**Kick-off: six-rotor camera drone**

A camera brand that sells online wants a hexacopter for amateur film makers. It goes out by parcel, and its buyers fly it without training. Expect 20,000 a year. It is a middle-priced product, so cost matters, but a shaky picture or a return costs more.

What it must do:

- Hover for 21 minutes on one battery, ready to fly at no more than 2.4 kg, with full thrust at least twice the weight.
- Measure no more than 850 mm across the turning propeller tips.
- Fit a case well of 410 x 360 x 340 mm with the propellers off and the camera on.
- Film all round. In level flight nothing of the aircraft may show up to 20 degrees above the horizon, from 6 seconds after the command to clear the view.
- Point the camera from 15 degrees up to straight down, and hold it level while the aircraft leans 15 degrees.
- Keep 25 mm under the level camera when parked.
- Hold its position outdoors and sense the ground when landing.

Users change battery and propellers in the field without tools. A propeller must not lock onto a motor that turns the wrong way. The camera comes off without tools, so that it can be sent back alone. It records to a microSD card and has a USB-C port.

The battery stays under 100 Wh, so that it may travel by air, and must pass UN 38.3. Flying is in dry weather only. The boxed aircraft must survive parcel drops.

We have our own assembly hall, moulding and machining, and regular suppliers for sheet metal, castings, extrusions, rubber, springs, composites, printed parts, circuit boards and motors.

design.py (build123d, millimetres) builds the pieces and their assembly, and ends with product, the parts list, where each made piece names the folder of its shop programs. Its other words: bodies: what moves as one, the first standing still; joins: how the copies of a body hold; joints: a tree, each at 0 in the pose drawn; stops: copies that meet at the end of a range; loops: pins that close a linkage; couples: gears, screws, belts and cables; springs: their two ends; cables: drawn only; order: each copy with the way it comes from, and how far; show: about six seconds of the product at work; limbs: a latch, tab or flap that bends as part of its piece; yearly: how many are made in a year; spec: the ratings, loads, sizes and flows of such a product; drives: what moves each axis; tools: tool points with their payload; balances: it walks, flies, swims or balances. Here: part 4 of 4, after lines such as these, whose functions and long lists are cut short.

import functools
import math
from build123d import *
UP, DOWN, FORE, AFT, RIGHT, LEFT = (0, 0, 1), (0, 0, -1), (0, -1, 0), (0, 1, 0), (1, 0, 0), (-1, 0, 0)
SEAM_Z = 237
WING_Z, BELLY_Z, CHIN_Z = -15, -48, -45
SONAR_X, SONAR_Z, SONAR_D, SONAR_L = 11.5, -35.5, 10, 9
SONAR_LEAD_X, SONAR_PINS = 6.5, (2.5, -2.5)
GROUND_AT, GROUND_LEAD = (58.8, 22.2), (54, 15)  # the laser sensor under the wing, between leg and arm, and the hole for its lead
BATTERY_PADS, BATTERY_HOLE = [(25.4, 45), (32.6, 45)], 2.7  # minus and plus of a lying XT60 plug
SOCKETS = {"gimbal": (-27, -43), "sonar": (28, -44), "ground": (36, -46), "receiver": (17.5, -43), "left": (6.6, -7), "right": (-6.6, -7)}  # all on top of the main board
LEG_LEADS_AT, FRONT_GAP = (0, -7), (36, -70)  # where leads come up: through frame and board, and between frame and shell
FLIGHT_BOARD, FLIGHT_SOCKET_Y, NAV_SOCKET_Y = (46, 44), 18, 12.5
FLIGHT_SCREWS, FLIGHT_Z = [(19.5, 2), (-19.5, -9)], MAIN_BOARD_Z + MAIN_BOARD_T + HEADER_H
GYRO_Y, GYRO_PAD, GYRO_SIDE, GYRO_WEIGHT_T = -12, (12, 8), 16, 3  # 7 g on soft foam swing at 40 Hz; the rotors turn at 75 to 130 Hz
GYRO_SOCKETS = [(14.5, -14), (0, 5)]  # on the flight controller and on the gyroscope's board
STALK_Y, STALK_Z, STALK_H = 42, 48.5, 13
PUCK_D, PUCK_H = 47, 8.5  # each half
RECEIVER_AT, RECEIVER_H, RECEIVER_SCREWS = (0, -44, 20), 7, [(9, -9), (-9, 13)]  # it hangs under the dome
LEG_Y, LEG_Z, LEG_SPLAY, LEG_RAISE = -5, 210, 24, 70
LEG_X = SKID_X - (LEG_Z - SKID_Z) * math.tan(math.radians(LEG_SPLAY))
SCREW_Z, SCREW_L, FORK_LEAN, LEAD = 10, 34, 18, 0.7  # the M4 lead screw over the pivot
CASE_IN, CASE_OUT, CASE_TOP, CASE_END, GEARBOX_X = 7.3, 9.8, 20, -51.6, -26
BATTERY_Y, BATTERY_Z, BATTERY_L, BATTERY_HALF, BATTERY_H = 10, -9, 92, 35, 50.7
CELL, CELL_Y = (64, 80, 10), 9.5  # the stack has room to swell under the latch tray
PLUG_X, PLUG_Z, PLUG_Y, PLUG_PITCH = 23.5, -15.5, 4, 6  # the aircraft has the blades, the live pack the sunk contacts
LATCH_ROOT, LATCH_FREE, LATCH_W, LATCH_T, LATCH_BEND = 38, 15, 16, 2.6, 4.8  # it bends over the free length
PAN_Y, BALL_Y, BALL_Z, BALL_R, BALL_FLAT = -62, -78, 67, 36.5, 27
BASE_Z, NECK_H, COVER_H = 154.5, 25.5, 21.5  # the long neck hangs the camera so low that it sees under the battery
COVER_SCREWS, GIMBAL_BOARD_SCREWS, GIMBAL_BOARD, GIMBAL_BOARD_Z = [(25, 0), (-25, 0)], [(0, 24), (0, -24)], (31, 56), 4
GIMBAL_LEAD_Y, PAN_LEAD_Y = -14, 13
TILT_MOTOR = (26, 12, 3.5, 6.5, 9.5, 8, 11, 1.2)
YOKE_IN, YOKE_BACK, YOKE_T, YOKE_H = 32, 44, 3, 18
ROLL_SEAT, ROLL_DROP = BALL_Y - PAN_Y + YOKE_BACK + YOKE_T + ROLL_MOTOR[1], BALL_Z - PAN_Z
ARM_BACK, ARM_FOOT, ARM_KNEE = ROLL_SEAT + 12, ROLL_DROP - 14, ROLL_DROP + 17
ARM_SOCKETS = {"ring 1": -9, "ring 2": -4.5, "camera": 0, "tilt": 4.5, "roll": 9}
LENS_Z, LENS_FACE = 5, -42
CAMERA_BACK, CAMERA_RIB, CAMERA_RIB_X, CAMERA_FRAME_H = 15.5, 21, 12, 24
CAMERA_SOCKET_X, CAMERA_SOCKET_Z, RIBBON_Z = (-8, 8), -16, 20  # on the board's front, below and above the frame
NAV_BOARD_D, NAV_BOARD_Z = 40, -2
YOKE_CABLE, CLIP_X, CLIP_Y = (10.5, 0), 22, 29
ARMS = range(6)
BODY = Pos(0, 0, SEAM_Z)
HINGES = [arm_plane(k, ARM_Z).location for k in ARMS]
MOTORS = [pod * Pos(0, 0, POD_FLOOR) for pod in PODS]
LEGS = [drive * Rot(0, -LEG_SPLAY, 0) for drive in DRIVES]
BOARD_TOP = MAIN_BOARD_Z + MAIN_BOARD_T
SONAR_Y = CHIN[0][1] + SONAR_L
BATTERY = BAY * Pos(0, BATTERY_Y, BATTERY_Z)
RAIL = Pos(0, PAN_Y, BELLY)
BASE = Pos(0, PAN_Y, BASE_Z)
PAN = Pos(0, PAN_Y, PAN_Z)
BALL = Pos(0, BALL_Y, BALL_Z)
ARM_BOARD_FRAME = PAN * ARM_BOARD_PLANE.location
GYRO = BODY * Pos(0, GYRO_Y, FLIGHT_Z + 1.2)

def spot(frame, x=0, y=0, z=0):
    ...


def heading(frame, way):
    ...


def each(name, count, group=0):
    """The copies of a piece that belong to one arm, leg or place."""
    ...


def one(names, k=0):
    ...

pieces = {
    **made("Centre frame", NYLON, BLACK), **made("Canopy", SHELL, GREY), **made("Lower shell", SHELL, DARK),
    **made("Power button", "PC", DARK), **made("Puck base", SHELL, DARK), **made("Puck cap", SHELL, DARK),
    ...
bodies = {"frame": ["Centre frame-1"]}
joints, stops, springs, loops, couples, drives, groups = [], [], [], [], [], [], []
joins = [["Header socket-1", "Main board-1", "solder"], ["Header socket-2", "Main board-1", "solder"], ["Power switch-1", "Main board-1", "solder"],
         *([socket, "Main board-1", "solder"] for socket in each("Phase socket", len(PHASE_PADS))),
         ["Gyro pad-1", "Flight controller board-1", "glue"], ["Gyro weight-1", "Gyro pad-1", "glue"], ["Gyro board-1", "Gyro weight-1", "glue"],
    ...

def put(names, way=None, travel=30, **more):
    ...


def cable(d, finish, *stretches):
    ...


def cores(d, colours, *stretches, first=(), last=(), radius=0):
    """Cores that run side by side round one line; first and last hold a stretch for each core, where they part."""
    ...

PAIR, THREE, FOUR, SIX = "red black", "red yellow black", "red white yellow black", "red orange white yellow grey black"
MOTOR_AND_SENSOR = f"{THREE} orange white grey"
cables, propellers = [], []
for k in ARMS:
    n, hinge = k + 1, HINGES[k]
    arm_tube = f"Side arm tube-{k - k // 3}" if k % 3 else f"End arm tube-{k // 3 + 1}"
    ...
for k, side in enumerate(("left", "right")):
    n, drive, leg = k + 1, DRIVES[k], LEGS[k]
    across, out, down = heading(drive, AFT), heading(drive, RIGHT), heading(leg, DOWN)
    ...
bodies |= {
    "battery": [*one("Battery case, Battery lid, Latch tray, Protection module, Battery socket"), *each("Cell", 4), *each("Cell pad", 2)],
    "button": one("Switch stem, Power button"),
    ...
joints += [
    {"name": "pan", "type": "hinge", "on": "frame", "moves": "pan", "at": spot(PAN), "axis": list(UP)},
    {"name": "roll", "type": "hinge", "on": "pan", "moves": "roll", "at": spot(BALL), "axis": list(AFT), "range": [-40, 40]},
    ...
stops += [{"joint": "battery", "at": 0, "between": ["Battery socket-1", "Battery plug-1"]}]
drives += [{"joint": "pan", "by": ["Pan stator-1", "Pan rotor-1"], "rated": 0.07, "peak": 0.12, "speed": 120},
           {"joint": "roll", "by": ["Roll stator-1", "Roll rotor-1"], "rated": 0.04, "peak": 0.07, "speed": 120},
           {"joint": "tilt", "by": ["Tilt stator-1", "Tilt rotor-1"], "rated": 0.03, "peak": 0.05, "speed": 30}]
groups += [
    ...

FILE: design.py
    {"group": "gimbal", "steps": [
        put("Gimbal base-1"), put(one("Pan stator, Pan rotor"), DOWN), put(each("Pan screw", 3), UP), put(one("Slip ring, Slip ring rotor"), UP, 45), put("Slip ring sleeve-1", DOWN),
        put("Gimbal board-1", UP), put(each("Gimbal board screw", 2), UP), put("Gimbal cover-1", UP), put(each("Cover screw", 2), DOWN, 45),
        put(each("Damper", 4), UP, 35), put("Gimbal mount-1", UP), put("Mount contacts-1", UP), put(each("Drop pin", 4), UP, 45), put(each("Drop washer", 4), DOWN), put(each("Drop screw", 4), DOWN),
        put("Pan arm-1", DOWN, 40), put(each("Pan arm screw", 3), DOWN), put("Pan housing-1", path=[[0, 0, -23], [0, -60, 0]]), put(each("Housing screw", 2), DOWN),
        put("Arm board-1", LEFT), put(each("Arm board screw", 2), LEFT), put("@yoke", FORE, 100), put(each("Roll screw", 3), AFT), put("Arm cover-1", LEFT), put(each("Arm cover screw", 2), LEFT)]}]
# Every lead of the body is plugged from above, with the canopy off: those of the lower shell come up between frame and shell.
# A lead under a cover has a loop, so that it is plugged with the cover held beside its place.
order = [
    *groups, put("Centre frame-1"), put(["@left drive", "@right drive"], DOWN, 60), put(each("Retract screw", 8), UP),
    *(put(f"@arm {k + 1}", UP, 40) for k in ARMS), put(each("Bracket screw", 12), UP),
    put("@main board", UP), put(each("Main board screw", 4), UP), put("@flight controller", UP), put(each("Flight controller screw", 2), UP),
    put("@lower shell", DOWN, 100), put(each("Rail screw", 4), DOWN), put("Battery bay-1", DOWN), put(each("Bay screw", 4), DOWN, 80),
    put("@canopy", UP, 50), put(each("Shell screw", 4), DOWN, 60),
    put("@left skid", heading(LEGS[0], DOWN)), put("@right skid", heading(LEGS[1], DOWN)), put("@gimbal", FORE, 90), put("@battery", AFT, 95), *propellers]

# Rails and what they feed:
#   VBAT 15.2 V (17.4 charged), 13 A in hover: four cells, 80 A protection module, blade connector, two 12 AWG leads and an XT60 plug to the main board.
#     Six bridges on the main board, 12 A peak each, drive the rotor motors through bullet plugs and three cores in each arm; without a signal both their sides are off.
#     A 0.25 milliohm shunt in the return tells the flight controller the current, and it holds the throttles to 72 A in all.
#   12 V 3 A, converter on the main board: two DRV8231A bridges drive the leg motors, 0.1 A running and 0.3 A stalled; each reports its current,
#     and the flight controller stops a leg when that passes 0.18 A at the stroke's end, or after 8 s.
#     The gimbal lead, the rail's contacts and the gimbal board's three DRV8313 bridges drive pan, roll and tilt (0.5 A each). The slip ring's 12 circuits
#     (six phases, 12 V, ground, two angles, the camera's two serial lines) end on the arm board, which makes 3.3 V for the roll and tilt sensors and has
#     a socket for each motor and for the camera board. That makes 5 V for camera and video radio (0.42 A at 12 V), and has the card slot and the USB port with its TVS array.
#   5 V 3 A, converter on the main board: flight controller (headers) with its gyroscope, sonar, ground sensor, receiver, navigation board;
#     the front and the rear lamps through a transistor switch and a 150 mA PTC fuse each, so that a shorted lamp lead only puts out three lamps.
#   The power button works a latching transistor switch ahead of both converters and the rotor bridges' drivers; with it off, aircraft and pack draw at most 0.1 mA.
#   There is no stop button, brake or fan: the ground station stops the motors, as does the flight controller when the aircraft has tipped over or lost its link on the ground,
#   and drawing the battery isolates everything.
in_body = lambda *run: ("frame", BODY, run)

socket = lambda name: [(*SOCKETS[name], z) for z in (BOARD_TOP + 6, BOARD_TOP)]
up_the_gap = lambda s, dx=0, dy=0: [(s * (FRONT_GAP[0] + dx), FRONT_GAP[1] + dy, z) for z in (-15, 2)]
NAV_BOARD_UNDER, RECEIVER_Z = STALK_Z + STALK_H + PUCK_H + NAV_BOARD_Z, RECEIVER_AT[2] + RECEIVER_H / 2
for s, (x, y), colour in zip((-1, 1), BATTERY_PADS, ("black", "red")):
    cables += [cable(4.2, f"{colour} rubber", in_body(*((PLUG_X + 2.2 * s, *p) for p in ((PLUG_Y, BELLY_Z), (PLUG_Y + 0.5, -44), (20, -35))),
                                                      (x, 60, -30), (x + 3, 78, -20), (x + 5, 84, -5), (x + 2, 80, 6), (x, y + 25, BOARD_TOP + 4.2), (x, y + 17, BOARD_TOP + 4.2))),
               cable(1, "copper", ("battery", BATTERY, [(PLUG_X + s * PLUG_PITCH / 2, *p) for p in ((CELL_Y - 3, -20), (4.2, -17), (3.8, -12))]))]  # strips 1 x 5
cables += [
    *cores(0.7, SIX, in_body((0, PAN_Y - 16, BELLY_Z - 1.4), (0, PAN_Y - 12, BELLY_Z - 1), (0, PAN_Y - 9, -42), (-4, -65, -34), (-22, -64, -27), *up_the_gap(-1), (-33, -61, 12), (-28, -47, 14), *socket("gimbal"))),
    *cores(0.8, THREE, in_body((SONAR_LEAD_X, SONAR_Y + 1.2, SONAR_Z), (10, -90, -33), (25, -79, -27), *up_the_gap(1), (33, -61, 12), (29, -48, 14), *socket("sonar"))),
    *cores(0.6, FOUR, in_body((*GROUND_LEAD, WING_Z), (53, 15, -11.4), (46, 15, -10.3), (39.5, 14, -16), (34, 9, -29), (32, -5, -33), (32, -25, -31), (32, -42, -25), (35.5, -54, -18),
                              *up_the_gap(1, 2.5, 8.5), (39, -56, 10), (37, -49.5, 12.5), *socket("ground"))),
    *(core for s, side in ((1, "left"), (-1, "right"))
      for core in cores(0.8, PAIR, in_body(*((s * x, LEG_LEADS_AT[1], z) for x, z in ((9.5, -19.8), (6, -20.6), (3, -17), (1.2, -6), (1.2, 8), (3.6, 13))), *socket(side)),
                        first=[in_body((s * (LEG_X + GEARBOX_X - 27), LEG_Y + y, LEG_Z + SCREW_Z - SEAM_Z)) for y in (4, -4)])),
    *cores(0.8, FOUR, in_body((13, -46, RECEIVER_Z), (22, -46, RECEIVER_Z), (28, -36, 21), (26, -27, 16), (19, -33, 14), (17.5, -41, 14), *socket("receiver"))),
    *cores(0.7, SIX, in_body(*((0, STALK_Y + y, NAV_BOARD_UNDER - z) for y, z in ((NAV_SOCKET_Y - 2.6, 1.3), (5, 1.25), (1.5, 2.4), (0, 7))), (0, STALK_Y, 50), (0, STALK_Y, 38),
                             (9, 52, 29), (0, 64, 23), (-10, 50, 22), (-5, 28, 27), (0, FLIGHT_SOCKET_Y + 0.5, 24), (0, FLIGHT_SOCKET_Y, FLIGHT_Z + 1.2))),
    *cores(0.4, f"{FOUR} {FOUR}", in_body((*GYRO_SOCKETS[0], FLIGHT_Z + 1.2), (17, -12, 25), (13, -4, 32)), ("frame", GYRO, [(3, 6, 16), (*GYRO_SOCKETS[1], GYRO_PAD[1] + GYRO_WEIGHT_T + 1)])),
    cable(1.2, "black rubber", in_body((67, 17, 6.5), (61, 14, 7.5), (52, 4, 11), (41, -2, 14), (30, -12, 23), (21, -29, 26), (13, -32, RECEIVER_Z))),
    cable(1.2, "black rubber", ("frame", HINGES[5], [(2.7, 7.7, 12.5), (-1, 7.7, 10.7), (-12, 7.7, 9.5), (-20, 14, 7.5)]), in_body((-42, -52, 12), (-30, -52, 20), (-19, -52, RECEIVER_Z), (-13, -52, RECEIVER_Z))),
    *(cable(1.2, "black rubber", in_body((s * 53, LEG_Y, -38.5), (s * 47, LEG_Y, -37.2), (s * 43.6, LEG_Y, -34), (s * 37, LEG_Y - 3, -34), (s * 36, -40, -30), *up_the_gap(s, 3.5, 3),
                                         (s * 33, -74, 12), (s * 22, -88, 16), (s * 9, -84, 20), (s * 6, -70, RECEIVER_Z), (s * 6, RECEIVER_AT[1] - 18, RECEIVER_Z))) for s in (1, -1)),
    *cores(0.6, SIX, ("frame", RAIL, [(0, -22, -6.1), (0, -17, -6.3), (0, GIMBAL_LEAD_Y, -10), (0, GIMBAL_LEAD_Y, -15)]),
           ("frame", BASE, [(7, -8, 16.5), (0, 6, 15), (-7, -6, 14), (0, GIMBAL_LEAD_Y + 0.5, 12), (0, GIMBAL_LEAD_Y, GIMBAL_BOARD_Z + 1.2)])),
    *cores(0.6, SIX, ("frame", BASE, [(0, PAN_LEAD_Y, GIMBAL_BOARD_Z), (0, PAN_LEAD_Y, -NECK_H)])),
    *cores(0.5, f"{SIX} {THREE} {THREE}", ("frame", BASE, [(0, 0, GIMBAL_BOARD_Z), (0, 0, 4 - NECK_H)]))]
under_arm = ("pan", PAN, [(0, 0, -2), (0, 1.8, -4.5), (-2, 10, -4.75), (-7.5, 18, -4.9), (-7.5, 24, -4.9)])
down_the_arm = ("pan", PAN, [(-5, ROLL_SEAT + 6, ARM_KNEE), (0, ROLL_SEAT + 7.5, ROLL_DROP + 8), (0, ROLL_SEAT + 6.4, ROLL_DROP + 1.4), (0, ROLL_SEAT + 3.4, ROLL_DROP), (0, ROLL_SEAT, ROLL_DROP)])
at_arm_board = lambda name, *rises: ("pan", ARM_BOARD_FRAME, [(0, ARM_SOCKETS[name] + y, z) for y, z in rises])
along_yoke = lambda s: [(0, YOKE_BACK + 3, 0), (0, YOKE_BACK - 0.4, 0), (s * 2.4, YOKE_BACK - 2.9, 0), (s * 8, YOKE_BACK - 3.3, 0),
                        *((s * (CLIP_X + x), YOKE_BACK - 1.75, 0) for x in (-4, 3)), *((s * (YOKE_IN - 1.75), CLIP_Y + y, 0) for y in (7, 3, -7))]
to_shaft = [(-29.6, 15, 0), (-29.9, 11.5, 0), (-31.7, *YOKE_CABLE), (-34.4, 9.8, 0), (-36.2, 7.6, 0), (-36.4, 3, 0), (-34, 0, 0), (-23, 0, 0)]
to_camera_board = lambda x: [(x, y, CAMERA_SOCKET_Z) for y in (CAMERA_RIB - 5, CAMERA_RIB)]
cables += [
    *cores(0.4, FOUR, under_arm, at_arm_board("ring 1", (-1, 4.5), (0, 1))), *cores(0.4, f"{THREE} orange grey {THREE}", under_arm, at_arm_board("ring 2", (-1.5, 5.5), (0, 1)), radius=0.82),
    *cores(0.4, FOUR, at_arm_board("camera", (0, 1), (2, 7)), down_the_arm, ("roll", BALL, [*along_yoke(-1), *to_shaft]),
           ("camera", BALL, [(-18, 0, -0.6), (-16.5, 3, -9), (-12, 11, CAMERA_SOCKET_Z), *to_camera_board(CAMERA_SOCKET_X[0])])),
    *cores(0.4, MOTOR_AND_SENSOR, at_arm_board("tilt", (0, 1), (2, 5.5)), down_the_arm, ("roll", BALL, [*along_yoke(1), (YOKE_IN - 1.75, TILT_MOTOR[0] / 2, 0)]), radius=0.7),
    *cores(0.4, MOTOR_AND_SENSOR, at_arm_board("roll", (0, 1), (2, 4.5)), down_the_arm, radius=1.12),
    cable(0.3, "white plastic", ("camera", BALL, [(0, CAMERA_BACK + y, z) for y, z in ((0, 17.5), (0.8, 15), (2.6, 13), (4.4, 14.6), (4.5, 16))])),  # the ribbon, 10.5 wide, over the frame's top edge
    *cores(0.5, FOUR, ("camera", BALL, [(CAMERA_SOCKET_X[1], 9, -13), (CAMERA_SOCKET_X[1], 12, -15.8), *to_camera_board(CAMERA_SOCKET_X[1])]))]


def flight(turns, **more):
    return {**{f"rotor {k + 1}": 360 * turns for k in ARMS}, **more}


LATCH_PIVOT = LATCH_ROOT + LATCH_FREE / 2  # the latch bends all along its free length
LEGS_UP, LEGS_DOWN = ({"left leg": angle, "right leg": angle} for angle in (LEG_RAISE, 0))
product = {
    "name": "Hexacopter camera drone",
    "yearly": 20000,
    "pieces": pieces, "bodies": bodies, "joins": joins, "joints": joints, "stops": stops, "loops": loops, "couples": couples, "springs": springs,
    "limbs": [{"name": "battery latch", "of": "Battery lid-1", "box": [[-LATCH_W / 2 - 0.5, LATCH_PIVOT, -1], [LATCH_W / 2 + 0.5, BATTERY_L + 1, 9]],
               "at": spot(BATTERY, 0, LATCH_PIVOT, LATCH_T / 2), "axis": list(LEFT), "range": [0, LATCH_BEND]}],
    "drives": drives,
    "tools": [{"on": "Camera module-1", "at": spot(BALL, 0, LENS_FACE, LENS_Z), "payload_kg": 0}],  # the camera itself is the payload
    "balances": True,
    "cables": cables,
    "order": order,
    "show": [{"move": flight(2), "seconds": 1, "steady": True},
             {"move": flight(5, **LEGS_UP), "seconds": 1.5, "steady": True},
             {"move": flight(8, pan=120, tilt=60, roll=20), "seconds": 1.3, "steady": True},
             {"move": flight(11, pan=360, tilt=-10, roll=-20), "seconds": 1.5, "steady": True},
             {"move": flight(14, tilt=0, roll=0, **LEGS_DOWN), "seconds": 1.5, "steady": True}],
    "spec": {"grams": 1950, "volts": 15.2, "watts": 190, "run_hours": 0.35,
             "loads": [{"on": "Rotor motor base-2", "newtons": 9, "way": list(UP), "at": spot(MOTORS[1])}]},  # a rotor's full thrust
}
